# Cotton candy vending machine: product brief

**Who and why**
- A rental firm places self-service machines in malls, cinemas and fairs. Units move often, run all day and are cleaned by site staff.
- A customer picks a candy on a screen, pays, watches it being made and takes it by its stick.

**Volume and cost**
- 1,200 machines a year.
- Factory cost at most €4,500.

**Output**
- Shaped candies, such as flowers, in at least three colours.
- About 29 g of sugar each, up to 250 mm across. Allow 0.1 kg at the stick's tip.
- In the customer's hand within 3 minutes of payment.
- At least 120 servings between refills.

**Site**
- At most 1,000 mm wide, 800 mm deep and 2,200 mm high.
- At most 250 kg empty. One person rolls it, and it stands level on uneven floors.
- Indoors at 10 to 35 °C, with sugar dust and damp air inside.
- 230 V, 16 A socket; about 2 kW.

**Must work with**
- Paper sticks, 300 mm long and 10 mm thick.
- Granulated sugar, 0.8 to 1.5 mm.
- The fleet's MDB payment units: note acceptor on studs 102 x 104 mm apart, card reader on screws 60 x 80 mm apart.

**Safety and hygiene**
- While a customer can reach in, nothing inside may move, and nothing within reach may burn.
- Anything powered that closes at the pickup presses with at most 100 N.
- Daily cleaning takes at most 15 minutes.
- IEC 60335-1 and 60335-2-75; food-contact rules of EU 1935/2004.

# The design

**What one candy asks of the machine**

A candy is 29 g of sugar on a 12 g stick, so the 0.1 kg allowance covers it twice. The work is a chain: take a stick, wind floss over a hot spinning head, crease petals, hand over. Three minutes leaves little time for a slow feed or a slow heater. Dust and damp argue for sealed rotary joints, and the firm's hard use for parts that come off without dismantling the cabinet.

**One upright plane for everything the stick visits**

A bought six-axis arm would take most of the €4,500. An arm with a turning base loses on room: shoulder to stick tip is 750 mm, while the chamber is 511 mm deep, so the outstretched stick cannot swing round. A gantry needs nearly 600 mm of open slides in sugar dust.

I put the head, crease blade, stick outlet and pickup opening in one plane, 300 mm behind the door's face. Three parallel hinges and a twirl then suffice. The links are 210 and 150 mm, with 160 mm from wrist to chuck mouth. The head lies 592 mm to the left of the shoulder: the chuck stops short of it and the stick reaches over it.

The opening goes in the right wall, because the front is taken by the window, screen and payment units. Water sits below the deck, sugar and sticks above the ceiling, and the electrics behind them.

**Holding the arm up**

I estimate 1.4 kg for the upper link with its elbow drive, 1.1 kg for the forearm with its wrist drive and 0.7 kg for the hand. Stretched level, with each mass taken at its far end or centre:

- Shoulder: (1.4 x 0.21 + 1.1 x 0.36 + 0.7 x 0.44 + 0.1 x 0.75) x 9.81 = 10.5 N m, against 12 rated and 18 peak.
- Elbow: (1.1 x 0.15 + 0.7 x 0.23 + 0.1 x 0.54) x 9.81 = 3.7 N m, against 4 rated.
- Wrist: (0.7 x 0.08 + 0.1 x 0.39) x 9.81 = 0.9 N m, against 3.5 rated.

The shoulder is a 57 mm stepper with a 10:1 planetary gearbox. Elbow and wrist share one 42 mm drive at 20:1, with the same housing, shaft and pod, which serves the cost. All three have spring brakes.

The shoulder's two 6805 bearings are 15 mm apart. Even with the arm's 32 N acting 100 mm to one side, each sees about 32 x 100 / 15 = 213 N, which is little for this size. The 8 mm aluminium upper link carries 10.5 N m at about 6 MPa (section modulus 8 x 36² / 6 = 1,728 mm³), so its thickness comes from the joint seats, not from strength.

**Gripping a paper stick**

Two acetal jaws, squeezed by silicone rings, press with about 5 N each. At an assumed friction of 0.4 they hold 4 N along the stick, against 1 N of payload, and the customer can still pull it free. About the axis they hold only 0.02 N m. A 0.1 kg ball 250 mm across has 0.4 x 0.1 x 0.125² = 0.000625 kg m², so the twirl must take at least 1.3 s to reach 400 rpm.

**Heating a head that turns at 5,000 rpm**

Heating wires in the head would need 1.2 kW through brushes, beside rinse water. A fixed induction coil under a magnetic stainless ring needs no contact; only the temperature probe uses slip rings. The ring runs 5 mm above the coil.

Head, lid and ring hold about 550 J/K, so 200 K takes 550 x 200 / 1,200 = 92 s before losses. The rim runs at 29 m/s, and its hoop stress is about 2,700 x 29² = 2.3 MPa. A 150 W motor drives the hollow spindle through a 1:1 belt.

**Sugar from below, in four colours**

A chute above the head would stand where the stick winds. Air therefore carries the grains up a fixed tube through the spindle. A 6 mm bore at 15 m/s takes 25 l/min, and the pump gives 30. Four augers in one air line meter about 0.85 g a turn, so 29 g takes about 35 s at 60 rpm.

Four canisters of 1.2 kg give 4.8 / 0.029 = 165 servings. The stick hopper's section of about 16,000 mm² holds some 160 sticks at 80 % fill. Two driven rollers push a stick into the chuck with about 2 x 28 x 0.6 = 34 N.

**Handing over**

The opening is 316 x 365 mm. Its polycarbonate pane rises 380 mm on a belt. At the drive's peak of 1.05 N m the belt pulls 1.05 / 0.0191 = 55 N, and the pane's weight adds about 7 N. A soft edge lands on a flat sill, and a light curtain turns the pane back.

A guard switch cuts arm, spinner, heater, blade and feeders unless the pane is shut. Blade and feeders draw their 24 V from behind the same contactor as the arm, because on the hatch motor's supply only the controller would keep them still. The hatch motor stays off that contactor, as it must still shut the pane. The arm stands on its brakes with the candy behind the opening.

**What 1,200 a year pays for**

Press tools for panels 1.6 m tall would not pay, so the cabinet is laser-cut and bent steel, mostly 1.5 mm, with a 3 mm front frame. Tabs in slots set the deck and ceiling for welding, and the coat goes on afterwards. Large bend radii are rolled.

Links and housings are milled or turned from 6061, with both bearing seats of a housing cut in one chucking. Moulds are kept for rounded or thin-walled parts: pods, hand shells, caps, canisters with lids, and door discs. They need draft and even walls. The made parts that carry sugar are stainless, acetal or polypropylene, and the head and its lid are aluminium.

The main bought parts are the drives, bearings, pumps, fans, casters, screen, payment units, supplies and safety devices.

**Leads and hoses**

The loom runs behind the chamber's rear wall and reaches the door in a hanging loop at the hinge. Arm cables leave the shoulder box and hang free behind the pods. Hoses cross sheets in grommets, and heater leads are sleeved.

**Putting it together, and getting back in**

The cabinet is welded and coated first. Spinner, arm joints, feeders and electrical tray are built on the bench and go in through the front or back. The door, the rear covers and the sign come last.

Canisters are refilled in place. The floss well lifts out past the head without tools, and a pump rinses feed tube and head between sales. The head comes off with its lid screws and four bolts. Two rear covers open the electrics and the water bay.

**Check against the brief**

- Size: met. 882 of 1,000 mm wide, about 711 of 800 mm deep with the rear casters swung back, 1,976 of 2,200 mm high.
- Mass: met at an estimated 200 kg of 250; to be weighed.
- Rolling and levelling: four casters with screw-down feet; one-person handling to be tested.
- Power: met for the socket, which gives 230 x 16 = 3,680 W. The 2 kW isn't shown: 1,200 + 350 + 100 W of rated output is 1.94 kW at an assumed 85 % efficiency. To be measured, and the coil's power set lower if it is over.
- Colours: met, four. Petal shapes: to be tested.
- Candy size: to be tested. 250 mm passes the 316 mm opening, but the arm must also turn it clear of pane, blade and ceiling.
- Payload: met on the estimated masses for holding at shoulder, wrist and grip, by the sums above. Not shown at the elbow, which has only 7 % in hand: the arm is to be weighed, and the elbow's drive changed if it falls short. Moving the payload is to be tested.
- Three minutes: to be tested. A cold head and the sugar use at least 92 + 35 s, so the steps that can't run meanwhile have at most 53 s.
- 120 servings: met by sugar and sticks, but one colour alone gives only 41, so the buyer must say how sales split. The 10 l tank allows 83 ml a serving; the rinse takes 10, and the mist's share has to be measured.
- Sticks, sugar and payment units: the interfaces are met (stick bores from 10.4 mm, airways of 6 mm, fixings 102 x 104 and 60 x 80 mm); feeding to be tested.
- Nothing moves during hand-over: missed. The guard switch cuts arm, spinner, heater, blade and feeders, but a head that the controller leaves turning runs on for an estimated 2 s, while the pane climbs 2 x 120 = 240 mm. The lock of the head's cover, named below, must therefore also wait until the head stands. The spinner's stop is to be tested.
- Nothing within reach burns: missed. Boiling off 10 ml of rinse water takes 26 kJ, or about 50 K, from a head at 220 °C, and a long arm can reach its rim 616 mm inside the opening. A longer cooling wait would come out of the three minutes, so no machine may be released without a cover that locks shut over the head before the hatch can open. How hot its outside gets is to be tested. The model still lacks this cover: its path past stick and well, its drive and its lock have to be worked out.
- Closing force: met for the steady push, 62 of 100 N; the impact is to be tested.
- Cleaning time, climate, electrical and food-contact standards: to be tested.
- Cost: not costed; parts and labour have to be priced against the €4,500. The planar arm, shared joints and sheet-metal cabinet serve it.

Three more weak spots stay open. The right side must stand free for the pickup; I have to ask the buyer whether the sites allow it. The screen's middle is 1.48 m up, which is high for small children and wheelchair users; whether it must come down is also the buyer's to say. All colours share one air line, so some sugar may carry over; a purge between colours has to be worked out.

design.py (build123d, millimetres) builds the pieces and their assembly, and ends with product, the parts list, where each made piece names the folder of its shop programs. Its other words: bodies: what moves as one, the first standing still; joins: how the copies of a body hold; joints: a tree, each at 0 in the pose drawn; stops: copies that meet at the end of a range; couples: gears, screws, belts and cables; cables: drawn only; order: each copy with the way it comes from, and how far; show: about six seconds of the product at work; bends: pressed aside as the other moves; yearly: how many are made in a year; spec: the ratings, loads, sizes and flows of such a product; drives: what moves each axis; tools: tool points with their payload; unit: two parts of one bought reducer or screw. Part 1 of 6:

FILE: design.py
"""Cotton candy vending robot: cabinet, planar four-axis arm, spinner, sugar and stick feeders, pickup hatch, electrics."""
import math
from functools import cache

from build123d import *


# Cabinet: x from its middle, y from the door's face, z from the floor
WIDTH, DEPTH, BOTTOM, ROOF, CORNER = 880, 650, 125, 1750, 50
SHEET = 1.5
EDGE_BREAK = 0.3  # on the cut edges that a hand meets; the programs cut it
HALF, HEIGHT, MIDDLE = WIDTH / 2, ROOF - BOTTOM, (ROOF + BOTTOM) / 2
INSIDE, FLOOR = HALF - SHEET, BOTTOM + SHEET
PAN_LEG = 60  # floor pan and roof run this far round into the walls
FRAME_Y, FRAME_T, BACK_T = 36, 3, 2
SHELL_Y, BACK_Y, LINER_Y = FRAME_Y + FRAME_T, DEPTH - 2 * BACK_T, 550
OPENING_X, OPENINGS_Z = (-395, 410), [(155, 495), (656, 1215), (1280, 1720)]  # bay, chamber, loft
DECK_HIGH, DECK_LOW, DECK_T, STEP_X, STEP_ANGLE = 656, 505, 2, -68, 52
CEILING, PARTITION_X = 1245, 60
LOFT = CEILING + SHEET
RIB_X, RIB = 80, 20  # a square tube on the ceiling, beside the stick feeder
SHEET_TAB, CEILING_TABS, DECK_TABS = (20, 3), (-150, 180), ((130, 330), (-380, -130))  # tabs in slots of frame and liner set these sheets for welding: width, slot's height; places, front and rear
HOOD_Z, HOOD_X, HOOD_Y, HOOD_ANGLE = 1164, -235, 180, 50
FILTER_AT, FILTER_SIZE = (-340, 370), (140, 260)
FILTER_SCREWS = [(FILTER_AT[0], FILTER_AT[1] + side * 142) for side in (-1, 1)]
COVER_SIZE, COVERS_Z = (750, 440), (1500, 390)  # rear service covers
COVER_SCREWS = [(x, z) for x in (-300, 0, 300) for z in (-210, 210)]
COVER_EARTH = (150, 150)
FAN_PLATE_AT, FAN_PLATE, FAN_PLATE_SCREWS, FAN_PITCH, FAN_HOLES = (-221, 1150), (300, 174), (240, 152), 144, 105  # 120 mm fans: the chamber's, then the electrics'
FANS = [(FAN_PLATE_AT[0] + side * FAN_PITCH / 2, FAN_PLATE_AT[1]) for side in (-1, 1)]
DUCT_X, DUCT_Z, DUCT_WAY = (-360, -226), (1083, 1242), (-253, 634)  # from the hood to its fan
INLET_AT, EARTH_AT, ANTENNA_AT = (300, 1220), (220, 1220), (280, 598)
HOSE_WAY, LOOM_WAY, FEEDER_WAY, ARM_WAY = (-412, 1280), (-412, 1325), (110, 1283), (360, 560)  # grommets in the liner
CEILING_WAY, HUMIDITY_AT, LAMP_AT, CANDY_EYE_AT = (-100, 430), (250, 1215), (20, 480), (350, 985)
CASTER_X, CASTERS_Y, CASTER_HOLES, CASTER_TRAIL, WHEEL_D, WHEEL_W = 324, (85, 565), (80, 50), 55, 95, 54
CASTERS = [(side * CASTER_X, y) for y in CASTERS_Y for side in (-1, 1)]
BASE_RAIL = (770, 90, 25, 3)  # length, width, height, thickness
TRAY_X, TRAY_SIZE = 231, (300, 376, 20)  # drip trays
STOP_AT, DOOR_SWITCH_AT = (-130, 535), (-50, 535)
WATER_PUMP_AT, RINSE_PUMP_AT, BLOWER_AT, AIR_PUMP_AT, PUMP_HOLES = (200, 400), (200, 280), (450, 300), (220, 187), 74
WATER_PUMP, AIR_PUMP = (40, 36, 45, 3), (52, 42, 62, 8)  # head, motor's diameter and length, barbs

# Door
DOOR_DEPTH = 30
WINDOW_AT, WINDOW, WINDOW_R = (-43, 921), (670, 502), 45
GLASS_LAP, GLASS_T, GASKET_T = 12, 5, 3
BEZEL_W, BEZEL_T, FACE_T, LIGHT_EDGE = 40, 15, 3, 5
EAR_X, EAR_Z, EAR_D, EAR_NECK = 149, 343, 128, 112  # from the window's middle
LED_GROOVE = (8, 18, 4)  # from and to, outside the window; depth
RETAINER_REACH = 30  # its screws lie this far outside the window
LONG_SCREWS, SHORT_SCREWS = (-270, -90, 90, 270), (-160, 0, 160)
BEZEL_SCREWS = [(x, side * (WINDOW[1] / 2 + RETAINER_REACH)) for side in (-1, 1) for x in LONG_SCREWS] + [(side * (WINDOW[0] / 2 + RETAINER_REACH), z) for side in (-1, 1) for z in SHORT_SCREWS]
EAR_SCREWS = [(side * EAR_X, EAR_Z + 25) for side in (-1, 1)]
LED_LEAD, DOOR_EARTH = (-333, 249), (-370, 1290)
SCREEN_AT, SCREEN, SCREEN_STUDS = (-129, 1479), (465, 260), (510, 240)
ACCEPTOR_AT, READER_AT, PAY_FACE = (197, 1480), (303, 1480), (83, 107)
ACCEPTOR_STUDS, READER_SCREWS = (102, 104), (60, 80)
SPEAKER_AT, SPEAKER_STUDS, GRILLE_RINGS, GRILLE_HOLE = (-323, 1671), 68, [(10, 8), (17, 10)], 3.5
LOCK_AT, LOCK, LOCK_SCREWS = (384, 698), (35, 86, 26), 60
DISCS_X, DISC_Z, DISC_D, DISC_H, DISC_RIM = (-255, 0, 255), 476, 177, 20, 6
DISC_BOSS_R = 70
HINGE_AT, HINGES_Z, HINGE_T, DOOR_SWING = (-431, 18), (300, 940, 1580), 6, 107
HINGE_PIN, HINGE_EYE, CAM_T = 6, 6.3, 5
CAM_W, CAM_RAMP, SEAL_W = 24, (7.5, 20), 6  # the ramp: width and angle
STIFFENERS_Z, STIFFENER, STIFFENER_X = (595, 1240), (820, 25), 10
LIFT_STOPS = [(x, STIFFENERS_Z[0] + STIFFENER[1] / 2 + 5) for x in (-340, -90)]  # screws that stand 2 over the shut door's stiffener, so that it comes off its pins only when open
STAY_EYES = [(-228, HINGE_AT[1], STIFFENERS_Z[0] - STIFFENER[1] / 2 - HINGE_T), (-90, FRAME_Y + SHEET - HINGE_AT[1], 566)]  # of the check rope, on door and frame

# Roof sign. A letter's outline is strokes that meet in corners; then its counter and its two screws.
SIGN_X, SIGN_Y, SIGN_H, LETTER_Z, LETTER_T = (-309, 222), 45, 70, 1776, 15
SIGN_LIP, SIGN_FOOT = 25, 60  # of the rail
SIGN_BOLTS = [(x, SIGN_Y + 46) for x in (-270, -43, 184)]
LETTERS = {
    "C": ([[(15, 55), (10, 43), (1, 35), (-5, 42), (-7, 75), (-5, 114), (-2, 133), (2, 138), (6, 129), (6, 101), (8, 83), (13, 77), (18, 86), (21, 119), (18, 153), (10, 176), (-1, 183), (-11, 172), (-18, 140), (-22, 88), (-20, 42), (-13, 14), (-2, 0), (10, 3), (16, 16), (17, 39)]], None, [(-12, 31), (2, 18)]),
    "tall C": ([[(14, 55), (10, 42), (1, 33), (-6, 41), (-7, 78), (-6, 119), (-3, 138), (2, 143), (5, 135), (6, 104), (8, 84), (12, 79), (18, 88), (20, 124), (18, 160), (9, 185), (-1, 193), (-11, 181), (-18, 147), (-22, 91), (-20, 42), (-13, 10), (-2, -5), (9, -1), (16, 14), (17, 37)]], None, [(-11, 29), (1, 14)]),
    "o": (None, (0, 44, 11, 23), [(-14, 25), (14, 25)]),
    "t": ([[(-10, 109), (-3, 110), (2, 114), (7, 108), (8, 95)], [(9, 81), (17, 77), (20, 64), (17, 53)], [(8, 51), (8, 24), (7, 5), (0, 0), (-7, 5), (-8, 27)], [(-7, 50), (-13, 52), (-16, 63)], [(-16, 77)], [(-8, 76)]], None, [(0, 32), (0, 12)]),
    "n": ([[(-24, 83), (-19, 90), (-11, 89)], [(-6, 73), (4, 79), (17, 73), (23, 50), (24, 19), (22, 4), (15, 0), (9, 5), (7, 34), (5, 49), (0, 53), (-5, 47), (-7, 27), (-8, 6), (-15, 0), (-21, 5), (-23, 34), (-23, 65)]], None, [(-15, 21), (16, 21)]),
    "a": ([[(6, 53), (2, 60), (-3, 62), (-10, 57), (-17, 55), (-20, 61), (-17, 75), (-1, 86), (14, 81), (21, 63), (21, 27)], [(22, 1)], [(6, 0)], [(3, 6), (-7, 1), (-17, 6), (-21, 25), (-17, 43), (-5, 50)]], (0, 28, 5.5, 9), [(-13, 22), (13, 22)]),
    "d": ([[(3, 106), (9, 108), (16, 115), (22, 109), (23, 88), (21, 50), (22, 8), (17, -4), (11, 0)], [(9, 7), (-5, 3), (-17, 10), (-22, 37), (-19, 68), (-9, 81), (0, 80)], [(8, 74), (6, 91)]], (-3, 41, 10, 19), [(-9, 14), (14, 30)]),
    "y": ([[(-18, 63), (-15, 75), (-9, 81), (-3, 70)], [(8, 37), (10, 50)], [(13, 59)], [(22, 51)], [(16, 49), (15, 38)], [(19, 30), (15, 8), (10, -17), (3, -22), (-3, -17)], [(1, 8), (-8, 39)]], None, [(3, 30), (7, -2)]),
    "rabbit": ([[(-105, 145), (-77, 163), (-44, 187), (-13, 200), (3, 195), (14, 171)], [(13, 138), (26, 133)], [(39, 125), (60, 143), (88, 154), (111, 149), (123, 127), (124, 75)], [(124, 17), (111, 19), (96, 37), (87, 70)], [(82, 111)], [(57, 106), (65, 86), (66, 63), (56, 38), (34, 27)], [(3, 30)], [(2, 24), (12, 19), (15, 7), (8, -4), (-5, -6)], [(-14, 3), (-31, 6)], [(-44, 15)], [(-39, 32), (-45, 39), (-44, 45)], [(-32, 46), (-49, 63), (-64, 88), (-63, 106), (-49, 126), (-28, 137)], [(-8, 140)], [(-17, 161), (-49, 147), (-80, 137), (-97, 138)]], None, [(-25, 19), (-2, 7)]),
}
OVAL = (0, 45, 23, 45)
LETTERS_X = {"C": [-299], "o": [-253, -128], "t": [-212, -173], "n": [-80, 60], "tall C": [-29], "a": [12], "d": [108], "y": [150], "rabbit": [215]}

# Arm. It works in one upright plane; from the front come hand, forearm, upper link and shoulder plate.
WORK_Y, STICK_X, WRIST_Z = 300, 207, 712
UPPER, FORE, HAND, UPPER_ANGLE = 210, 150, 160, 43
ELBOW_Z = WRIST_Z - FORE
SHOULDER_X, SHOULDER_Z = STICK_X + UPPER * math.cos(math.radians(UPPER_ANGLE)), ELBOW_Z + UPPER * math.sin(math.radians(UPPER_ANGLE))
LINK_T, LINK_GAP, UPPER_W, FORE_W, LEAD_IN = 8, 6, 36, 40, 0.4
LAYER = LINK_T + LINK_GAP
STICK_D, STICK_L, STICK_GRIP = 10, 300, 70
# The two sizes of joint; depths run back from the face of the link that carries the drive
SMALL = dict(boss=46, pilot=14, flange=27, hub_r=10.5, hub_screw=3, bearing=(15, 24, 5, 17.9), rear=11, nut=(21, 4), spigot=28, housing=44, end=24, bolt_r=17.5, bolt=3,
             face=26, register=(25, 4), shaft=8, key=(3, 5.4), gearbox=(42, 42), motor=(42, 40), encoder=40, magnet_r=19, sensor_r=15)
LARGE = dict(boss=54, pilot=22, flange=41, hub_r=15.5, hub_screw=4, bearing=(25, 37, 7, 29.2), rear=16, nut=(33, 5), spigot=42, housing=62, end=34, bolt_r=26, bolt=5,
             face=34, register=(40, 3), shaft=14, key=(5, 9.3), gearbox=(60, 60), motor=(57, 76), encoder=36, magnet_r=23, sensor_r=21.5)
SENSOR = (18, 7, 3.5, 13)  # Hall switch: length, width, height, its screw from its tip
LEAD_R, POD_LEAD_R, LEAD_HOLE = 40, 24.5, 8  # its lead passes link and pod plate this far from the axis
MAGNET_HOLE, DOWEL_HOLE = 4.1, 3.02
SEAT_FIT, KEYED_FIT = 0.01, 0.02  # bearing seats are this much under size, keyed bores this much over
BELT_PLAY = 5  # slots this much longer than wide tension the belts and set the rollers' nip
CAP_D, CAP_H, CAP_SCREW_R = 44, 9, 15
POD_W, POD_L, POD_R, WALL, DRAFT = 60, 136, 10, 2, 1
POD_SCREWS, POD_BOSS, POD_SOCKET, M12_SOCKET = [(15.5, 15.5), (-15.5, -15.5)], 10, (10, -10), (12, 8)  # the socket: diameter, and how far it stands out of the pod
BOX_W, BOX_ABOVE, BOX_L, BOX_T, BOX_FOOT = 92, 36, 202, 2, 22
BOX_Y, BOX_AXIS = WORK_Y - LINK_T / 2 + 3 * LAYER + LINK_T, SHOULDER_Z - DECK_LOW
BOX_SCREWS, BOX_WAY, PLATE_SIZE, PLATE_SCREWS = (116, 140), (150, 95), (84, 72), (66, 50)
# Hand and chuck, from the wrist's axis
HAND_D, HAND_TOP, HAND_SEAM, REAR_SHELL_Z = 64, 78, 21, 27
OUTLET_X, OUTLET_Z, FRONT_BLISTER, REAR_BLISTER, HAND_WAY = -47, (29, 60), 8, 10, (0, 47)
FRONT_SHELL_SCREWS, REAR_SHELL_SCREWS = [(-25, 15), (25, 15)], [(-25, 39), (25, 39)]
TWIRL_MOTOR, TWIRL_SEAT, TWIRL_TOP, TWIRL_FLANGE, TWIRL_SCREW_X = (35, 28, 26), 53, 71, 5, 26  # square, length, holes
TWIRL_FLANGE_D, TWIRL_BORES, TWIRL_SHAFT, TWIRL_COUNTERBORE = 59, (16 - SEAT_FIT, 13.4), 5, 6  # bores: bearing seat and web
CHUCK_STEM = 7.98  # slides into the 688 bearings once the motor is bolted on, so that no force goes through their balls
CHUCK_D, CHUCK_FOOT, CHUCK_WEB, CHUCK_WINDOW, CHUCK_WINDOW_R, COLLAR_H = 36, (72, 80), 12, 22, 4, 30
SHELL_FILLET, SHELL_BOSS, CHUCK_WAY = WALL / 2, 9.6, CHUCK_D + 1.5  # the shells' inside corners, screw bosses and opening round the chuck
JAW_ROOM, JAW_D, JAW_ROOT, JAW_Z, JAW_L, JAW_GROOVES, JAW_GAP, JAW_PINS, JAW_LEAD = 24, 21, 17.4, 134, 19.6, (5, 14.6), 3, [(0, -7.2), (0, 7.2)], (1.4, 7)

# Spinner; heights from the top of its plate
SPIN_X, SPIN_Z = -231, 503
SURROUND = (293, 314, 20)  # top, foot, height
WELL_D, WELL_DEPTH, WELL_HOLE, WELL_RIM, WELL_T = 231, 90, 160, 252, 1
WELL_COLLAR, DRAIN_AT, DRAIN = 15, (0, -96), (16, 50)  # the drain: diameter, length
PLATE_X, PLATE_W, PLATE_T, RAIL_BOLTS, MOTOR_X = (-75, 175), 150, 6, 120, 125
RAIL_X, RAIL_SCREWS_X, RAIL_SECTION, LEDGE = (-400, 22), (-389, 10.5), (30, 22, 2), (60, 35, 190, 3)
SLEEVE_D, SLEEVE_H, SLEEVE_FOOT, SLEEVE_SCREW_R, SLEEVE_SCREW_Z, BELT_NOTCH = 104, 98, 126, 57.5, 93, (60, 22)
SPINDLE_D, SPINDLE_BORE, SPINDLE_Z, SPINDLE_BEARINGS, LEAD_GROOVE, LEAD_GROOVE_Z = 17, 9.5, (-40, 138), (32, 88), (2, 6.7), (-15, 105)
HUB_Z, HEAD_D, HEAD_Z, DISH, HEAD_BOLT_R, LID_SCREW_R, LID_T = 108, 110, (124, 150), (88, 76, 138), 29, 49, 4
HEAT_RING, HEAT_RING_SCREW_R, COIL_TOP, VENT_R = (72, 106, 2), 46, 117, 12  # the ring: bore, outside, thickness
TUBE_BUSH, TUBE_COLLAR, SPINNER_EARTH, VENT_MESH = (10, 8), (18, 8), (-65, 10), (32, 0.6)  # bush, collar and mesh: outside, length
GROOVE_PITCH, GROOVES, GROOVE = 3.75, 9, (1, 0.5)  # degrees, grooves between two lid screws, width and depth
TAB_ANGLES, TAB_Z, TAB_FLAT, TAB_FLAT_H, TAB_PITCH, PROBE_R, PROBE_HOLE = (15, 135, 255), 133, 54, 20, 20, 21, 3.1
HOT_SEAT_FIT = 0.02  # N7, within the C4 bearings' play: the aluminium seats grip to 65 C, and retaining compound for 200 C holds the rings beyond that
SPINDLE_BORES, SPINDLE_SHOULDER, FEED_TUBE_D = (40 - HOT_SEAT_FIT, 34), SPINDLE_BEARINGS[1] + 12, 8  # bores: bearing seat and web
HEATER_SCREW_R, GUARD_SCREWS, PROBE_Z = 43, [(112, -47.5), (112, 47.5)], 115.5
MOTOR_SCREWS = [(x * 47.14 / math.sqrt(2), y * 47.14 / math.sqrt(2)) for x, y in ((1, 0), (0, 1), (-1, 0), (0, -1))]  # NEMA 23, turned so that a key passes pulley and belt
BRUSH_SCREWS, BRUSH_COVER_SCREWS, BRUSH_COVER, FEED_TUBE = [(24, -15), (24, 15)], (92, 40), (74, 56, 50), (-76, 142)
TEE = (10, 24, 18)  # on the feed tube's end: how far it reaches up, down and out
SPIN_PULLEY = 150 / math.pi  # 30 teeth, 5M

GEARMOTOR_HOLES, GEARMOTOR_PILOT, GEARMOTOR_SHAFT, MOTOR_BORE, GEARMOTOR_L, HATCH_MOTOR_L = 34, 20, (6, 20), 6.02, 70, 88
BRACKET = (64, 30, 28, 3)  # width, axis over its foot, foot, thickness
BRACKET_SCREWS = [(-24, 17), (24, 17)]
FEEDERS_X, FEEDER_Y, RACK_Z = [-335 + 108 * k for k in range(4)], 130, 1290
RACK_X, RACK_Y, RACK_FOOT = (-388, 42), (135, 235), 22
RACK_STUDS = [(x, y) for x in (-370, 24) for y in (122, 248)]
BLOCK, AUGER_Z, INLET_Y, SOCKET, BLOCK_SCREWS = (56, 94, 62), 22, 34, (40, 22), [(-20, 55), (20, 55)]
AIRWAY_AT, AIRWAY_D, BARB_THREAD, SOCKET_SEAL, AUGER_SEAL, BORE_LEAD = (68, 14), 6, 10, (45, 4), (15, 17), 0.8  # seals: diameter and depth; place and groove's root
AUGER_D, AUGER_ROOT, AUGER_LEAD, AUGER_GROOVE, AUGER_RELIEFS, AUGER_SPAN, AUGER_BORE_Z = 20, 12, 10, 6, [(19, 27), (64, 72)], (2.5, 82), 21
AUGER_FLATS = [(AUGER_RELIEFS[0][1] - 3.5, AUGER_RELIEFS[0][1] + 2.5), (AUGER_RELIEFS[1][0] - 2.5, AUGER_RELIEFS[1][0] + 3.5)]  # they take off the flight's feather ends
CANISTER_D, CANISTER_H, SUGAR_IN, LID_GASKET, LID_SKIRT, LID_FLANGE_D = 90, 320, 18, 1.4, 12, 106
GATE_FLAT = CANISTER_D / 2 + 0.1  # on the canister's bead, from its axis: the gate's vestige stays clear of the lid
SPOUT_PLATE, SPOUT_SCREWS = (56, 64), [(-22, -26), (22, 26)]
NIP_AT, CHUTE_ANGLE, CHUTE_GAP, RAMP, RAMP_SCREWS = (-5, 1296), 45, 12, (20, 334, 15), (60, 290)
ROLLER_D, ROLLER_HUB, ROLLER_W, ROLLER_SQUEEZE = 36, (20, 9), 10, 1.25
RAMP_V, ROLLER_OFFSET, RING_GROOVE = -(STICK_D + 1 + RAMP[2]) / 2, (ROLLER_D + STICK_D) / 2 - ROLLER_SQUEEZE, 2.5
OUTLET_U, OUTLET_L, OUTLET_D, OUTLET_BORE = -26, 60, 20, STICK_D + 0.6  # the guide below the rollers
HOPPER_U, HOPPER_TOP, HOPPER_FLARE, CHUTE_STUDS_X, CHUTE_FOOT = (32, 338), 151, (78, 150), (-215, -65), 28  # the hopper leans with the chute, so that a stick drops flat on the ramp
DRUM_PIN, DRUM_PIN_PLAY = 6, 0.2
DRUM_END_PLAY = (2, 0.5)  # at the pin and at the motor: the acetal drum is fixed on the motor's shaft, and grows towards the pin when warm
DRUM_V, DRUM_D, DRUM_GROOVE, END_T, EYE_AT = 36, 36, 11, 3, 40
EYE_WINDOW = 12  # in the rear wall, opposite the stick eye, which sees nothing there while the chute is empty
BLADE_AT, BLADE_ANGLE, BLADE_L, BLADE_W, BLADE_HUB_R, NOZZLE_AT = (-131, 1215), 31, 218, 40, 8, (72, -21)
BLADE_SWITCH_R, BLADE_MAGNET_Z = 13, 13.5
HATCH_Y, HATCH_Z, HATCH_TRAVEL = (142, 458), (790, 1155), 380
PANE_Y, PANE_Z, PANE_TAB, PANE_T = (130, 470), (800, 1180), (388, 1325), 4
SOFT_EDGE = (7, 12, 8)  # on the pane's lower edge: width, how far it reaches below and above it
GUIDE, GUIDE_GROOVE, GUIDE_L, GUIDES_Z, GUIDE_SCREWS, SILL_L, SILL_SCREWS = (22, 10), (10, 4.6), 430, (1015, 1470), (-170, 0, 170), 240, (-90, 90)
SILLS_Y, CARRIAGE_Z, CARRIAGE_SCREWS_Y, CLAMP_SCREWS_X, SWITCH_Z = (300, 262), 1305, (400, 445), (397.5, 411.5), (-165, 205)
PANE_X, BELT_X, BELT_Y, PULLEYS_Z, HATCH_PULLEY = INSIDE - GUIDE[1] / 2, 404.5, LINER_Y - BRACKET[1], (1280, 1710), 120 / math.pi  # 24 teeth, T5
BLADE_HUB, IDLER_PIN = (24, 17), (12, 18, 24, 10)  # the pin: shank, head, length, thread
CURTAIN, CURTAINS_Y, CURTAIN_Z, CURTAIN_HOLES = (16, 380, 26), (100, 500), 975, 396  # its bars stand beside the guides, and look over them across the whole opening

# Electrical tray behind the liner: middle (x, z) and size (across, high, deep) of each unit
PANEL_Y, PANEL_Z, PANEL, PANEL_T, PANEL_POSTS = LINER_Y + 10, 1500, (690, 380), 2, (660, 350)
DRIVERS_X, DRIVER_Z, DRIVER = (-175, -125, -75, -25), 1420, (34, 110, 75)
UNITS = {"Motion supply": ((-275, 1440), (115, 215, 30)), "Logic supply": ((130, 1615), (129, 97, 30)), "Spinner driver": ((25, DRIVER_Z), DRIVER),
         "Induction driver": ((-50, 1615), (90, 110, 75)), "Mains filter": ((25, 1610), (46, 70, 40)), "Router": ((262, 1610), (90, 60, 25))}
DIN_AT, DIN_L, DIN_SCREWS = (-205, 1620), 210, 194
BOARD_AT, BOARD, BOARD_T = (190, 1430), (220, 150), 1.6
BOARD_HOLES = [(x, side * y) for x, y in ((-104, 69), (-48, 55), (0, 55), (48, 55), (104, 69)) for side in (-1, 1)] + [(-89, 0), (89, 0)]
MOTOR_PLUGS = ("auger 1", "auger 2", "auger 3", "auger 4", "stick drum", "stick feed", "blade", "hatch")
PLUGS = {  # the middle of each keyed socket on the main board
    **{name: (84 - 24 * k, -64) for k, name in enumerate(MOTOR_PLUGS)},
    **{name: (86 - 20 * k, 64) for k, name in enumerate(("shoulder", "elbow", "wrist", "twirl", "spinner"))},
    **{name: (-14 - 15 * k, 64) for k, name in enumerate(("heater", "computer", "head probe", "humidity", "float", "blade home"))},
    **{name: (-98, 45 - 14 * k) for k, name in enumerate(("hatch shut", "hatch open", "barrier", "stick eye", "stop button", "door switch", "contactor", "candy eye"))},
    **{name: (98, 45 - 11 * k) for k, name in enumerate(("lamp", "fan 1", "fan 2", "blower", "air pump", "water pump", "rinse pump"))},
    "supply": (98, -36),
    "hatch brake": (-71, -48),
    "feeders": (76, 30),  # 24 V for the bridges of augers, stick drum, stick feed and blade
}

UP, DOWN, LEFT, RIGHT, FRONT, BACK = (0, 0, 1), (0, 0, -1), (-1, 0, 0), (1, 0, 0), (0, -1, 0), (0, 1, 0)
CLEAR = {3: 3.4, 4: 4.5, 5: 5.5, 6: 6.6, 8: 9}
PITCH = {3: 0.5, 4: 0.7, 5: 0.8, 6: 1, 8: 1.25}
CLINCH = {3: (4.2, 6.3, 1.5), 4: (5.4, 7.9, 2), 5: (6.4, 8.7, 2), 6: (8.7, 11, 4)}  # hole, body, height
GROMMET_HOLE, SMALL_GROMMET_HOLE = 28, 11


def at(x, y, z, way=UP, across=None):
    """A place whose z points along way."""
    return Location(Plane((x, y, z), across or (BACK if way[0] else RIGHT), way))


def polar(r, angle):
    return r * math.cos(math.radians(angle)), r * math.sin(math.radians(angle))


def circle_of(r, count, first=45):
    return [polar(r, first + 360 * k / count) for k in range(count)]


def corners(w, h, middle=(0, 0)):
    return [(middle[0] + i * w / 2, middle[1] + j * h / 2) for i in (-1, 1) for j in (-1, 1)]


def shifted(spots, by):
    return [(x + by[0], y + by[1]) for x, y in spots]


def outline(points):
    """A face through points; a third number rounds that corner."""
    spots, turns = [Vector(*p[:2]) for p in points], []
    for k, point in enumerate(points):
        here, radius = spots[k], point[2] if len(point) > 2 else 0
        u, v = (spots[k - 1] - here).normalized(), (spots[(k + 1) % len(spots)] - here).normalized()
        half = math.radians(u.get_angle(v)) / 2
        turns.append([here + u * (radius / math.tan(half)), here + (u + v).normalized() * (radius / math.sin(half) - radius), here + v * (radius / math.tan(half))] if radius else [here])
    arcs = [Edge.make_three_point_arc(*turn) for turn in turns if len(turn) == 3]
    lines = [Edge.make_line(a[-1], b[0]) for a, b in zip(turns, turns[1:] + turns[:1]) if (a[-1] - b[0]).length > 1e-6]
    return Face(Wire(arcs + lines))


def folded(points, t, radius=None):
    """The section of a bent sheet: one face follows points, the metal lies to their left; radius is the inside one."""
    radius, spots = radius or t, [Vector(*p) for p in points]
    ways = [(b - a).normalized() for a, b in zip(spots, spots[1:])]
    near, far = [], []
    for here, u, v in zip(spots, ways[:1] + ways, ways + ways[-1:]):
        turn, across = u.cross(v).Z, here + Vector(-u.Y - v.Y, u.X + v.X) * (t / (1 + u.dot(v)))
        near.append((here.X, here.Y, 0 if u is v else radius + t * (turn > 0)))
        far.append((across.X, across.Y, 0 if u is v else radius + t * (turn < 0)))
    return outline(near + far[::-1])


def turned(points, edge=0.3):
    """The half section of a turned piece, (r, z) anticlockwise; square outside corners are chamfered by edge, or by a third number."""
    spots, out = [Vector(*p[:2]) for p in points], []
    for k, point in enumerate(points):
        here, size = spots[k], point[2] if len(point) > 2 else edge
        u, v = (spots[k - 1] - here).normalized(), (spots[(k + 1) % len(spots)] - here).normalized()
        out += [here + u * size, here + v * size] if size and here.X and v.cross(u).Z > 0.99 else [here]
    return outline([(p.X, p.Y) for p in out])


def pad(plane, section, length, mode=Mode.ADD):
    """Extrudes a section along its plane's normal."""
    with BuildSketch(plane) as sketch:
        add(section)
    extrude(sketch.sketch, length, mode=mode)


def spin(section, mode=Mode.ADD):
    """Revolves a half section about z."""
    with BuildSketch(Plane.XZ) as sketch:
        add(section)
    revolve(sketch.sketch, Axis.Z, mode=mode)


def rounds(plane, spots, d, length, mode=Mode.ADD, taper=0):
    with BuildSketch(plane) as sketch:
        with Locations(*spots):
            Circle(d / 2)
    extrude(sketch.sketch, length, taper=taper, mode=mode)


def holes(plane, spots, d, depth):
    """Holes from a plane into the metal behind it."""
    rounds(plane, spots, d, -depth, Mode.SUBTRACT)


def slots(plane, spots, d, depth, angle=0):
    """Holes that are drawn out at an angle to the plane's x."""
    with BuildSketch(plane) as sketch:
        with Locations(*spots):
            SlotCenterToCenter(BELT_PLAY, d, rotation=angle)
    extrude(sketch.sketch, -depth, mode=Mode.SUBTRACT)


def tapped(plane, spots, d, depth):
    """Blind threads, drilled three pitches deeper."""
    holes(plane, spots, d, depth)
    holes(plane, spots, d - PITCH[d], depth + 3 * PITCH[d])


def oblong(x, y, r=0):
    """A rectangle over the spans x and y."""
    return outline([(x[0], y[0], r), (x[1], y[0], r), (x[1], y[1], r), (x[0], y[1], r)])


def centred(w, h, r=0, middle=(0, 0)):
    return oblong((middle[0] - w / 2, middle[0] + w / 2), (middle[1] - h / 2, middle[1] + h / 2), r)


def tube(inner, outer, low, high, edge=0):
    return turned([(inner / 2, low), (outer / 2, low), (outer / 2, high), (inner / 2, high)], edge)


def facing(way, distance, across=None):
    """The plane that looks along way, at that distance from the origin."""
    return Plane(at(*(Vector(way) * distance), way, across))


def round_piece(section):
    with BuildPart() as piece:
        spin(section)
    return piece.part


def along_chute(u, v):
    """(x, z) of the place u up the stick chute from the rollers' nip, and v above the stick."""
    (ux, uz), (vx, vz) = polar(u, 180 - CHUTE_ANGLE), polar(v, 90 - CHUTE_ANGLE)
    return NIP_AT[0] + ux + vx, NIP_AT[1] + uz + vz


# Places that two pieces share
GUIDE_EDGES = (PANE_Y[0] - 0.6 - GUIDE[0] + GUIDE_GROOVE[0], PANE_Y[1] + 0.6 + GUIDE[0] - GUIDE_GROOVE[0])
SILL_EDGES = (PANE_Z[0] - SOFT_EDGE[1], PANE_Z[1] + HATCH_TRAVEL + GUIDE[0] - GUIDE_GROOVE[0])
GUIDE_HOLE = 6
WALL_SCREWS = [(y + side * GUIDE_HOLE, z + up) for y, side in zip(GUIDE_EDGES, (1, -1)) for z in GUIDES_Z for up in GUIDE_SCREWS] + [(middle + y, z - GUIDE_HOLE) for middle, z in zip(SILLS_Y, SILL_EDGES) for y in SILL_SCREWS]
EYE_HOLES = 25
SMALL_WAYS = [(426, 1030), (426, 1490)]  # in the liner: barrier, hatch switches
BARRIER_STUDS = [(y, CURTAIN_Z + side * CURTAIN_HOLES / 2) for y in CURTAINS_Y for side in (-1, 1)]
CANDY_EYE_STUDS = [(CANDY_EYE_AT[0], CANDY_EYE_AT[1] + side * EYE_HOLES / 2) for side in (-1, 1)]
EYE_STUDS = [along_chute(EYE_AT + side * EYE_HOLES / 2, 0) for side in (-1, 1)]
CHUTE_STUDS = [(x, WORK_Y + side * (CHUTE_GAP / 2 + CHUTE_FOOT - 10)) for x in CHUTE_STUDS_X for side in (-1, 1)]
AIR_PUMP_STUDS = [(AIR_PUMP_AT[0], AIR_PUMP_AT[1] + side * PUMP_HOLES / 2) for side in (-1, 1)]
LAMP_SCREWS = [(LAMP_AT[0] + side * 140, LAMP_AT[1]) for side in (-1, 1)]
BLADE_MOTOR_Y, HATCH_MOTOR_X = WORK_Y + 22, BELT_X - 14.5 - BRACKET[3]
BLADE_SCREWS = [(BLADE_AT[0] + x, BLADE_MOTOR_Y + y) for x, y in BRACKET_SCREWS]
HATCH_DRIVE_SCREWS = [(HATCH_MOTOR_X - x, z + up) for z in PULLEYS_Z for up, x in BRACKET_SCREWS]
HUMIDITY_SCREWS = [(HUMIDITY_AT[0] + side * 22, HUMIDITY_AT[1]) for side in (-1, 1)]
PUMP_SCREWS = [(y, z + side * PUMP_HOLES / 2) for y, z in (WATER_PUMP_AT, RINSE_PUMP_AT) for side in (-1, 1)]
BLOWER_SCREWS = [(BLOWER_AT[0] + side * 44, BLOWER_AT[1] + side * 44) for side in (-1, 1)]
INLET_SCREWS = [(INLET_AT[0] + side * 21, INLET_AT[1]) for side in (-1, 1)]
DECK_SCREWS = corners(*BOX_SCREWS, (SHOULDER_X, BOX_Y + BOX_L / 2))
CASTER_BOLTS = [spot for caster in CASTERS for spot in corners(*CASTER_HOLES, caster)]
SPEAKER_SPOTS = [(SPEAKER_AT[0] + side * SPEAKER_STUDS / 2, SPEAKER_AT[1]) for side in (-1, 1)]
DOOR_STUDS = corners(*SCREEN_STUDS, SCREEN_AT) + corners(*ACCEPTOR_STUDS, ACCEPTOR_AT) + SPEAKER_SPOTS
DISC_SCREWS = [spot for x in DISCS_X for spot in shifted(circle_of(DISC_BOSS_R, 3, 90), (x, DISC_Z))]
LOCK_SPOTS = [(LOCK_AT[0], LOCK_AT[1] + side * LOCK_SCREWS / 2) for side in (-1, 1)]
LETTER_SCREWS = [spot for letter, places in LETTERS_X.items() for x in places for spot in shifted(LETTERS[letter][2], (x, LETTER_Z))]
UNIT_SCREWS = [(x, z + side * (size[1] / 2 + 7)) for (x, z), size in [*UNITS.values(), *[((x, DRIVER_Z), DRIVER) for x in DRIVERS_X]] for side in (-1, 1)]
DIN_SPOTS = [(DIN_AT[0] + side * DIN_SCREWS / 2, DIN_AT[1]) for side in (-1, 1)]
FAN_SCREWS = [spot for fan in FANS for spot in corners(FAN_HOLES, FAN_HOLES, fan)]
MOTOR_SPOTS = corners(GEARMOTOR_HOLES, GEARMOTOR_HOLES)
ROLLER_STUDS = [along_chute(u, side * ROLLER_OFFSET + v) for side in (1, -1) for u, v in MOTOR_SPOTS]
CHUTE_BOLTS = [along_chute(u, RAMP_V) for u in RAMP_SCREWS]


# Cabinet
def pan_section(leg):
    return folded([(-HALF, leg), (-HALF, 0), (HALF, 0), (HALF, leg)], SHEET, CORNER - SHEET)


def tabs(places, span):
    return [oblong((x - SHEET_TAB[0] / 2, x + SHEET_TAB[0] / 2), span) for x in places]


def tab_slots(places, z):
    """A sheet's tabs rest on their lower edges, at the height z, and are plug welded."""
    return [oblong((x - SHEET_TAB[0] / 2 - 0.1, x + SHEET_TAB[0] / 2 + 0.1), (z, z + SHEET_TAB[1])) for x in places]


def make_floor_pan():
    with BuildPart() as pan:
        pad(Plane.XZ.offset(-BACK_Y), pan_section(PAN_LEG), BACK_Y - SHELL_Y)
        holes(Plane.XY.offset(SHEET), CASTER_BOLTS, CLEAR[8] + 1, SHEET)
    return pan.part


def make_roof():
    with BuildPart() as roof:
        pad(Plane.XZ.offset(-BACK_Y), folded([(HALF, -PAN_LEG), (HALF, 0), (-HALF, 0), (-HALF, -PAN_LEG)], SHEET, CORNER - SHEET), BACK_Y - SHELL_Y)
        holes(Plane.XY, SIGN_BOLTS, CLINCH[5][0], SHEET)
        holes(Plane.XY, [ANTENNA_AT], 12.5, SHEET)
    return roof.part


def make_left_wall():
    with BuildPart() as wall:
        pad(Plane.YZ, oblong((SHELL_Y, BACK_Y), (BOTTOM + PAN_LEG, ROOF - PAN_LEG)), SHEET)
    return wall.part


def make_right_wall():
    with BuildPart() as wall:
        pad(Plane.YZ, oblong((SHELL_Y, BACK_Y), (BOTTOM + PAN_LEG, ROOF - PAN_LEG)), -SHEET)
        pad(Plane.YZ, oblong(HATCH_Y, HATCH_Z, 20), -SHEET, Mode.SUBTRACT)  # pickup opening
        holes(Plane.YZ, WALL_SCREWS, CLEAR[4], SHEET)
        holes(Plane.YZ, BARRIER_STUDS, 3, SHEET)
    return wall.part


def make_front_frame():
    with BuildPart() as frame:
        pad(Plane.XZ, centred(WIDTH, HEIGHT, CORNER, (0, MIDDLE)), -FRAME_T)
        for span in OPENINGS_Z:
            pad(Plane.XZ, oblong(OPENING_X, span, 12), -FRAME_T, Mode.SUBTRACT)
        holes(Plane.XZ, [STOP_AT], 22.4, FRAME_T)
        holes(Plane.XZ, [DOOR_SWITCH_AT], 12.4, FRAME_T)
        holes(Plane.XZ, LIFT_STOPS, CLINCH[6][0], FRAME_T)
        pad(Plane.XZ, tab_slots(CEILING_TABS, CEILING) + tab_slots(DECK_TABS[0], DECK_LOW - DECK_T), -FRAME_T, Mode.SUBTRACT)
    return frame.part


def make_back_panel():
    with BuildPart() as back:
        with BuildSketch(Plane.XZ):
            add(centred(WIDTH, HEIGHT, CORNER, (0, MIDDLE)))
            with Locations(*[(0, z) for z in COVERS_Z]):
                RectangleRounded(COVER_SIZE[0] - 40, COVER_SIZE[1] - 48, 6, mode=Mode.SUBTRACT)
            with Locations(*FANS):
                RectangleRounded(123, 123, 6, mode=Mode.SUBTRACT)
            with Locations(INLET_AT):
                RectangleRounded(33, 25, 2, mode=Mode.SUBTRACT)
        extrude(amount=-BACK_T)
        holes(Plane.XZ, [spot for z in COVERS_Z for spot in shifted(COVER_SCREWS, (0, z))], CLINCH[4][0], BACK_T)
        holes(Plane.XZ, corners(*FAN_PLATE_SCREWS, FAN_PLATE_AT), CLINCH[4][0], BACK_T)
        holes(Plane.XZ, INLET_SCREWS, CLINCH[3][0], BACK_T)
        holes(Plane.XZ, [EARTH_AT], 4, BACK_T)
    return back.part


def make_service_cover():
    with BuildPart() as cover:
        with BuildSketch():
            RectangleRounded(*COVER_SIZE, 10)
            with GridLocations(80, 14, 6, 5):
                SlotOverall(64, 5, mode=Mode.SUBTRACT)
        extrude(amount=BACK_T)
        holes(Plane.XY.offset(BACK_T), COVER_SCREWS, CLEAR[5], BACK_T)
        holes(Plane.XY.offset(BACK_T), [COVER_EARTH], 4, BACK_T)
    return cover.part


def make_fan_plate():
    """Comes off from behind with both fans on it."""
    with BuildPart() as plate:
        with BuildSketch():
            RectangleRounded(*FAN_PLATE, 10)
            for row in range(-4, 5):
                with Locations(*[(side * FAN_PITCH / 2, 11 * row) for side in (-1, 1)]):
                    SlotOverall(2 * round(math.sqrt(56**2 - (11 * row) ** 2)), 6, mode=Mode.SUBTRACT)
        extrude(amount=BACK_T)
        holes(Plane.XY.offset(BACK_T), corners(*FAN_PLATE_SCREWS) + shifted(FAN_SCREWS, (-FAN_PLATE_AT[0], -FAN_PLATE_AT[1])), CLEAR[4], BACK_T)
    return plate.part


def make_duct():
    """Leads the chamber's damp air from the hood to its fan, past the electrics."""
    (left, right), (low, top) = DUCT_X, DUCT_Z
    with BuildPart() as duct:
        pad(Plane.XZ.offset(-BACK_Y), folded([(left, top), (left, low), (right, low)], SHEET), BACK_Y - LINER_Y - SHEET)
    return duct.part


def make_duct_lid():
    """The duct's top and right side."""
    (left, right), (low, top) = DUCT_X, DUCT_Z
    with BuildPart() as lid:
        pad(Plane.XZ.offset(-BACK_Y), folded([(right, low + SHEET - top), (right, SHEET), (left, SHEET)], SHEET), BACK_Y - LINER_Y - SHEET)
        holes(Plane.XY.offset(SHEET), [DUCT_WAY], SMALL_GROMMET_HOLE, SHEET)
    return lid.part


def make_base_rail():
    length, width, height, t = BASE_RAIL
    with BuildPart() as rail:
        pad(Plane.YZ.offset(-length / 2), folded([(-width / 2, height), (-width / 2, 0), (width / 2, 0), (width / 2, height)], t), length)
        holes(Plane.XY.offset(t), [spot for side in (-1, 1) for spot in corners(*CASTER_HOLES, (side * CASTER_X, 0))], CLEAR[8], t)
    return rail.part


def make_partition():
    front, rear, notch, top = CASTERS_Y[0] + BASE_RAIL[1] / 2 + 2, CASTERS_Y[1] - BASE_RAIL[1] / 2 - 2, FLOOR + BASE_RAIL[2] + 2, DECK_LOW - DECK_T
    with BuildPart() as wall:
        pad(Plane.YZ, outline([(SHELL_Y, notch), (front, notch, 3), (front, FLOOR), (rear, FLOOR), (rear, notch, 3), (LINER_Y, notch), (LINER_Y, top), (SHELL_Y, top)]), SHEET)
        holes(Plane.YZ.offset(SHEET), PUMP_SCREWS + BLOWER_SCREWS, CLINCH[4][0], SHEET)
    return wall.part


def make_ledge():
    """Carries the spinner's rails; its upright leg is welded to a wall."""
    reach, drop, length, t = LEDGE
    with BuildPart() as ledge:
        pad(Plane.XZ.offset(-length / 2), folded([(reach, t), (0, t), (0, -drop)], t), length)
        holes(Plane.XY.offset(t), [(RAIL_SCREWS_X[0] + INSIDE, side * RAIL_BOLTS / 2) for side in (-1, 1)], CLINCH[6][0], t)
    return ledge.part


def make_deck():
    foot = STEP_X + (DECK_HIGH - DECK_LOW) / math.tan(math.radians(STEP_ANGLE))
    rise = DECK_HIGH - DECK_LOW
    with BuildPart() as deck:
        pad(Plane.XZ.offset(-LINER_Y), folded([(INSIDE, 0), (foot, 0), (STEP_X, rise), (-INSIDE, rise)], DECK_T), LINER_Y - SHELL_Y)
        pad(Plane.XY, tabs(DECK_TABS[0], (FRAME_Y, SHELL_Y)), -DECK_T)
        pad(Plane.XY.offset(rise), tabs(DECK_TABS[1], (LINER_Y, LINER_Y + SHEET)), -DECK_T)
        holes(Plane.XY.offset(rise), [(SPIN_X, WORK_Y)], WELL_D + 11, DECK_T)
        holes(Plane.XY, DECK_SCREWS, CLINCH[6][0], DECK_T)
    return deck.part


def make_liner():
    """The chamber's rear wall; behind it run the exhaust, the hoses and the loom."""
    low, top = DECK_LOW - DECK_T, ROOF - SHEET
    with BuildPart() as liner:
        pad(Plane.XZ, outline([(-INSIDE, low), (INSIDE, low), (INSIDE, top, CORNER - SHEET), (-INSIDE, top, CORNER - SHEET)]), -SHEET)
        pad(Plane.XZ, oblong((DUCT_X[0] + 5, HOOD_X), (HOOD_Z + 5, DUCT_Z[1] - 4), 6), -SHEET, Mode.SUBTRACT)
        holes(Plane.XZ, [HOSE_WAY, LOOM_WAY, FEEDER_WAY, ARM_WAY], GROMMET_HOLE, SHEET)
        holes(Plane.XZ, SMALL_WAYS, SMALL_GROMMET_HOLE, SHEET)
        holes(Plane.XZ, HATCH_DRIVE_SCREWS, CLINCH[4][0], SHEET)
        holes(Plane.XZ, corners(*PANEL_POSTS, (0, PANEL_Z)), 7.1, SHEET)
        holes(Plane.XZ, HUMIDITY_SCREWS, CLEAR[3], SHEET)
        holes(Plane.XZ, [HUMIDITY_AT], 10, SHEET)
        holes(Plane.XZ, CANDY_EYE_STUDS, 3, SHEET)
        holes(Plane.XZ, [CANDY_EYE_AT], 5, SHEET)
        pad(Plane.XZ, tab_slots(CEILING_TABS, CEILING) + tab_slots(DECK_TABS[1], DECK_HIGH - DECK_T), -SHEET, Mode.SUBTRACT)
    return liner.part


def make_ceiling():
    notch, outlet = (PANE_Y[0] - 4, PANE_Y[1] + 40), NIP_AT[0] + (NIP_AT[1] - CEILING) / math.tan(math.radians(CHUTE_ANGLE))
    with BuildPart() as ceiling:
        with BuildSketch():
            add(outline([(-INSIDE, SHELL_Y), (INSIDE, SHELL_Y), (INSIDE, notch[0]), (PANE_X - 6, notch[0], 2), (PANE_X - 6, notch[1], 2), (INSIDE, notch[1]), (INSIDE, LINER_Y), (-INSIDE, LINER_Y)]))
            add(tabs(CEILING_TABS, (FRAME_Y, SHELL_Y)) + tabs(CEILING_TABS, (LINER_Y, LINER_Y + SHEET)))
            with Locations((outlet, WORK_Y)):
                SlotOverall(2 * OUTLET_D + 2, OUTLET_D + 2, mode=Mode.SUBTRACT)
        extrude(amount=SHEET)
        top = Plane.XY.offset(SHEET)
        holes(top, BLADE_SCREWS + LAMP_SCREWS, CLINCH[4][0], SHEET)
        holes(top, RACK_STUDS + CHUTE_STUDS + AIR_PUMP_STUDS, 4, SHEET)
        holes(top, [CEILING_WAY], GROMMET_HOLE, SHEET)
    return ceiling.part


def make_hood():
    """Draws the air over the spinner into the duct."""
    rise, bend = CEILING - HOOD_Z, 2 * SHEET
    top = HOOD_X + rise / math.tan(math.radians(HOOD_ANGLE))
    edge = SHEET * math.cos(math.radians(HOOD_ANGLE))
    with BuildPart() as hood:
        pad(Plane.XZ.offset(-LINER_Y), folded([(-INSIDE, 0), (HOOD_X, 0), (top - edge / math.tan(math.radians(HOOD_ANGLE)), rise - edge)], SHEET), LINER_Y - HOOD_Y - bend)
        pad(Plane.YZ.offset(-INSIDE), folded([(HOOD_Y, 2 * bend), (HOOD_Y, 0), (HOOD_Y + 2 * bend, 0)], SHEET), HOOD_X + INSIDE - bend)
        pad(Plane.XZ.offset(-HOOD_Y), outline([(-INSIDE, 2 * bend), (HOOD_X - bend, 2 * bend), (HOOD_X + bend, 3 * bend), (top - bend, rise), (-INSIDE, rise)]), -SHEET)
        pad(Plane.XY, centred(*FILTER_SIZE, 6, FILTER_AT), SHEET, Mode.SUBTRACT)
        holes(Plane.XY.offset(SHEET), FILTER_SCREWS, CLINCH[4][0], SHEET)
    return hood.part


def make_drip_tray():
    """Its corners are closed with sealant."""
    width, length, height = TRAY_SIZE
    with BuildPart() as tray:
        pad(Plane.XZ.offset(2 - length / 2), folded([(-width / 2, height), (-width / 2, 0), (width / 2, 0), (width / 2, height)], 1), length - 4)
        pad(Plane.YZ.offset(2.5 - width / 2), folded([(-length / 2, height), (-length / 2, 0), (length / 2, 0), (length / 2, height)], 1), width - 5)
    return tray.part


def make_electrical_tray():
    width, height = PANEL
    with BuildPart() as tray:
        pad(Plane.YZ.offset(-width / 2), folded([(14, height / 2), (0, height / 2), (0, -height / 2), (14, -height / 2)], PANEL_T), width)
        middle = (0, -PANEL_Z)
        holes(Plane.XZ, corners(*PANEL_POSTS), CLEAR[4], PANEL_T)
        holes(Plane.XZ, shifted(UNIT_SCREWS + DIN_SPOTS, middle), CLINCH[4][0], PANEL_T)
        holes(Plane.XZ, shifted(shifted(BOARD_HOLES, BOARD_AT), middle), CLINCH[3][0], PANEL_T)
    return tray.part


def make_main_board():
    with BuildPart() as board:
        pad(Plane.XY, centred(*BOARD, 3), BOARD_T)
        holes(Plane.XY.offset(BOARD_T), BOARD_HOLES, 3.2, BOARD_T)
    return board.part


# Door
def make_door_face():
    with BuildPart() as door:
        with BuildSketch(Plane.XZ):
            add(centred(WIDTH, HEIGHT, CORNER, (0, MIDDLE)))
            add([centred(*WINDOW, WINDOW_R, WINDOW_AT), centred(*SCREEN, 1, SCREEN_AT), centred(PAY_FACE[0] + 1, PAY_FACE[1] + 1, 2, ACCEPTOR_AT)], mode=Mode.SUBTRACT)
        extrude(amount=-SHEET)
        holes(Plane.XZ, shifted([(0, 0), *[spot for r, count in GRILLE_RINGS for spot in circle_of(r, count, 0)]], SPEAKER_AT), GRILLE_HOLE, SHEET)
        holes(Plane.XZ, shifted(BEZEL_SCREWS + EAR_SCREWS + [LED_LEAD], WINDOW_AT) + corners(*READER_SCREWS, READER_AT) + DISC_SCREWS, CLEAR[4], SHEET)
        holes(Plane.XZ, LOCK_SPOTS, CLEAR[5], SHEET)
        holes(Plane.XZ, [(x, DISC_Z) for x in DISCS_X], LEAD_HOLE, SHEET)
        holes(Plane.XZ, [LOCK_AT, READER_AT], 16, SHEET)
        holes(Plane.XZ, [*DOOR_STUDS, DOOR_EARTH], 4, SHEET)  # flush studs, hidden by the coat
    return door.part


def make_door_end():
    with BuildPart() as band:
        pad(Plane.XZ, pan_section(PAN_LEG), SHEET - DOOR_DEPTH)
    return band.part


def make_door_side():
    with BuildPart() as band:
        pad(Plane.YZ, oblong((0, DOOR_DEPTH - SHEET), (PAN_LEG - HEIGHT / 2, HEIGHT / 2 - PAN_LEG)), SHEET)
    return band.part


def square_tube(length, side):
    with BuildPart() as bar:
        pad(Plane.YZ.offset(-length / 2), centred(side, side, 2.5), length)
        pad(Plane.YZ.offset(-length / 2), centred(side - 2 * SHEET, side - 2 * SHEET, 1), length, Mode.SUBTRACT)
    return bar.part


def make_door_stiffener():
    return square_tube(*STIFFENER)


def make_ceiling_rib():
    return square_tube(LINER_Y - SHELL_Y, RIB)


def make_door_seal():
    """Runs all round under the door's rim, which presses it in by 1: 60 N in all, 30 at the lock. Its hollow is left out"""
    with BuildPart() as seal:
        pad(Plane.XY, centred(WIDTH, HEIGHT, CORNER), FRAME_Y - DOOR_DEPTH)
        pad(Plane.XY, centred(WIDTH - 2 * SEAL_W, HEIGHT - 2 * SEAL_W, CORNER - SEAL_W), FRAME_Y - DOOR_DEPTH, Mode.SUBTRACT)
    return seal.part

def make_hinge_arm():
    """The goose neck lets the door's rim swing past, and stops it when wide open."""
    root, nose, neck, (near, far) = FRAME_Y - HINGE_AT[1], 6.5, 3.6, (22, 36)
    with BuildPart() as arm:
        pad(Plane.XY, outline([(0, -nose), (far, -nose, 12), (far, root), (near, root), (near, neck, 3), (0, neck)]), -HINGE_T)
        rounds(Plane.XY, [(0, 0)], 2 * nose, -HINGE_T)
        holes(Plane.XY, [(0, 0)], HINGE_PIN, HINGE_T)
    return arm.part


def make_hinge_lug():
    wall, face = -INSIDE - HINGE_AT[0], SHEET - HINGE_AT[1]
    with BuildPart() as lug:
        pad(Plane.XY, outline([(wall + 2, face), (7.5, face), (7.5, 7.5, 7.5), (wall, 7.5), (wall, face + 2)]), HINGE_T)
        holes(Plane.XY.offset(HINGE_T), [(0, 0)], HINGE_EYE, HINGE_T)
    return lug.part


def round_window(more):
    return centred(WINDOW[0] + 2 * more, WINDOW[1] + 2 * more, WINDOW_R + more)


def window_ring(inner, outer, t):
    with BuildPart() as ring:
        pad(Plane.XY, round_window(outer), t)
        pad(Plane.XY, round_window(inner), t, Mode.SUBTRACT)
    return ring.part


def retainer(length, screws):
    """A Z strip that presses the glass on its gasket."""
    step, rise = GLASS_LAP + 1.5 - RETAINER_REACH, GLASS_T + GASKET_T
    with BuildPart() as strip:
        pad(Plane.YZ.offset(-length / 2), folded([(2 - RETAINER_REACH, rise), (step, rise), (step, 0), (11, 0)], 1), length)
        holes(Plane.XY.offset(1), [(x, 0) for x in screws], CLEAR[5], 1)
    return strip.part


def make_long_retainer():
    return retainer(WINDOW[0] - 2 * WINDOW_R, LONG_SCREWS)


def make_short_retainer():
    return retainer(WINDOW[1] - 2 * WINDOW_R, SHORT_SCREWS)


def eared(inset, t):
    with BuildPart() as plate:
        with BuildSketch() as sketch:
            add(round_window(BEZEL_W - inset))
            with Locations((-EAR_X, EAR_Z), (EAR_X, EAR_Z)):
                Circle(EAR_D / 2 - inset)
                Rectangle(EAR_NECK - 2 * inset, EAR_D / 2, align=(Align.CENTER, Align.MAX))
            fillet([v for v in sketch.vertices() if abs(abs(abs(v.X) - EAR_X) - EAR_NECK / 2 + inset) < 0.01], 4 + inset)
            add(round_window(0), mode=Mode.SUBTRACT)
        extrude(amount=t)
    return plate.part


def make_bezel():
    """An opal light guide: the strip in its back lights the edge that the face leaves free."""
    with BuildPart() as bezel:
        add(eared(0, BEZEL_T))
        add(window_ring(*LED_GROOVE), mode=Mode.SUBTRACT)
        tapped(facing(DOWN, 0), [(x, -y) for x, y in BEZEL_SCREWS + EAR_SCREWS], 4, 11)
    return bezel.part


def make_bezel_face():
    return eared(LIGHT_EDGE, FACE_T)


def make_disc():
    r, wall, lean = DISC_D / 2, 2.5, DISC_H * math.tan(math.radians(DRAFT))
    with BuildPart() as disc:
        spin(outline([(r - wall, 0), (r, 0), (r - lean, DISC_H, 1), (r - DISC_RIM, DISC_H), (r - DISC_RIM - 1, DISC_H - 1), (0, DISC_H - 1), (0, DISC_H - 1 - wall),
                      (r - DISC_RIM - 0.5, DISC_H - 1 - wall, 1), (r - DISC_RIM + 0.5, DISC_H - wall, 1), (r - wall - lean, DISC_H - wall, 1)]))
        rounds(Plane.XY, circle_of(DISC_BOSS_R, 3, 90), 7, DISC_H - 2, taper=-DRAFT)  # screw bosses
        rounds(Plane.XY, circle_of(DISC_BOSS_R, 3, 90), 3, DISC_H - 1 - wall, Mode.SUBTRACT, 0.5)
    return disc.part


def make_lock_cam():
    """The ramp on its leading edge draws the door in on its seal."""
    half, (width, angle) = CAM_W / 2, CAM_RAMP
    with BuildPart() as cam:
        pad(Plane.XY, oblong((-half, 44), (-half, half), 10), CAM_T)
        pad(Plane.XY, centred(8.2, 8.2), CAM_T, Mode.SUBTRACT)
        pad(Plane.YZ.offset(-half), outline([(half - width, 0), (half, 0), (half, width * math.tan(math.radians(angle)))]), 44 + half, Mode.SUBTRACT)
    return cam.part


# Sign
def make_sign_rail():
    with BuildPart() as rail:
        pad(Plane.YZ.offset(SIGN_X[0]), folded([(SIGN_LIP, SIGN_H), (0, SIGN_H), (0, 0), (SIGN_FOOT, 0)], SHEET), SIGN_X[1] - SIGN_X[0])
        holes(Plane.XZ, shifted(LETTER_SCREWS, (0, -ROOF)), CLEAR[3], SHEET)
        holes(Plane.XY.offset(SHEET), shifted(SIGN_BOLTS, (0, -SIGN_Y)), CLEAR[5], SHEET)
    return rail.part


def letter(name):
    strokes, counter, screws = LETTERS[name]
    with BuildPart() as piece:
        with BuildSketch() as sketch:
            if strokes:
                with BuildLine():
                    for stroke, after in zip(strokes, strokes[1:] + strokes[:1]):
                        (Spline if len(stroke) > 1 else Line)(*stroke, after[0])
                make_face()
                if len(strokes) > 1:
                    fillet(sketch.vertices(), 0.6)
            else:
                with Locations(OVAL[:2]):
                    Ellipse(*OVAL[2:])
            if counter:
                with Locations(counter[:2]):
                    Ellipse(*counter[2:], mode=Mode.SUBTRACT)
        extrude(amount=LETTER_T)
        tapped(facing(DOWN, 0), [(x, -y) for x, y in screws], 3, 9.5)
    return piece.part


def make_letter_c():
    return letter("C")


def make_letter_tall_c():
    return letter("tall C")


def make_letter_o():
    return letter("o")


def make_letter_t():
    return letter("t")


def make_letter_n():
    return letter("n")


def make_letter_a():
    return letter("a")


def make_letter_d():
    return letter("d")


def make_letter_y():
    return letter("y")


def make_rabbit():
    return letter("rabbit")


# Arm. A link lies along x with its front face on z = 0.
LINK_BACK = Plane.XY.offset(LINK_T)


def link_bore(x, d):
    """A bore through a link, with a lead-in at both ends."""
    r = d / 2
    add(Pos(x, 0, 0) * round_piece(outline([(0, 0), (r + LEAD_IN, 0), (r, LEAD_IN), (r, LINK_T - LEAD_IN), (r + LEAD_IN, LINK_T), (0, LINK_T)])), mode=Mode.SUBTRACT)


def hub_holes(size, home, cap=True):
    """Where a link sits on a joint shaft: pilot, screws, dowel, the home magnet and the cap's screws."""
    link_bore(0, size["pilot"])
    holes(LINK_BACK, circle_of(size["hub_r"], 4), CLEAR[size["hub_screw"]], LINK_T)
    holes(LINK_BACK, [(size["hub_r"], 0)], DOWEL_HOLE, LINK_T)
    holes(LINK_BACK, [polar(size["magnet_r"], home)], MAGNET_HOLE, 2)
    if cap:
        holes(LINK_BACK, circle_of(CAP_SCREW_R, 2, 90), 3, LINK_T)


def carrier_holes(size, x):
    """Where a link carries a drive: spigot, screws and the home sensor."""
    link_bore(x, size["spigot"])
    holes(LINK_BACK, shifted(circle_of(size["bolt_r"], 4), (x, 0)), CLEAR[size["bolt"]], LINK_T)
    holes(LINK_BACK, [(x - size["sensor_r"] - SENSOR[3], 0)], 3, LINK_T)


def link(length, width, root, home):
    with BuildPart() as piece:
        with BuildSketch() as sketch:
            Rectangle(length, width, align=(Align.MIN, Align.CENTER))
            Circle(root["boss"] / 2)
            with Locations((length, 0)):
                Circle(SMALL["boss"] / 2)
            fillet([v for v in sketch.vertices() if abs(abs(v.Y) - width / 2) < 0.01], 20)
        extrude(amount=LINK_T)
        hub_holes(root, home)
        carrier_holes(SMALL, length)
        holes(LINK_BACK, [(length - LEAD_R, 0)], LEAD_HOLE, LINK_T)
    return piece.part


def make_upper_link():
    return link(UPPER, UPPER_W, LARGE, UPPER_ANGLE)


def make_forearm():
    return link(FORE, FORE_W, SMALL, 90 - UPPER_ANGLE)


def make_shoulder_plate():
    with BuildPart() as plate:
        pad(Plane.XY, centred(*PLATE_SIZE, 4), LINK_T)
        carrier_holes(LARGE, 0)
        holes(LINK_BACK, corners(*PLATE_SCREWS), CLEAR[5], LINK_T)
    return plate.part


def make_hand_plate():
    """A fork round the twirl motor; its edge shows between the two shells."""
    r, top, motor = HAND_D / 2, TWIRL_TOP - TWIRL_FLANGE, TWIRL_SEAT - TWIRL_MOTOR[1] - 1
    half = [(-r, r, r), (top, r), (top, 22.5), (TWIRL_SEAT - 4, 22.5, 2.5), (TWIRL_SEAT - 4, 19.5), (motor - 1, 19.5, 2.5)]
    with BuildPart() as plate:
        pad(Plane.XY, outline(half + [(p[0], -p[1], *p[2:]) for p in half[::-1]]), LINK_T)
        hub_holes(SMALL, 180, cap=False)
        holes(LINK_BACK, [(z, x) for x, z in FRONT_SHELL_SCREWS + REAR_SHELL_SCREWS], 3, LINK_T)
        tapped(Plane.YZ.offset(top), [(side * TWIRL_SCREW_X, LINK_T / 2) for side in (-1, 1)], 3, 8)
    return plate.part
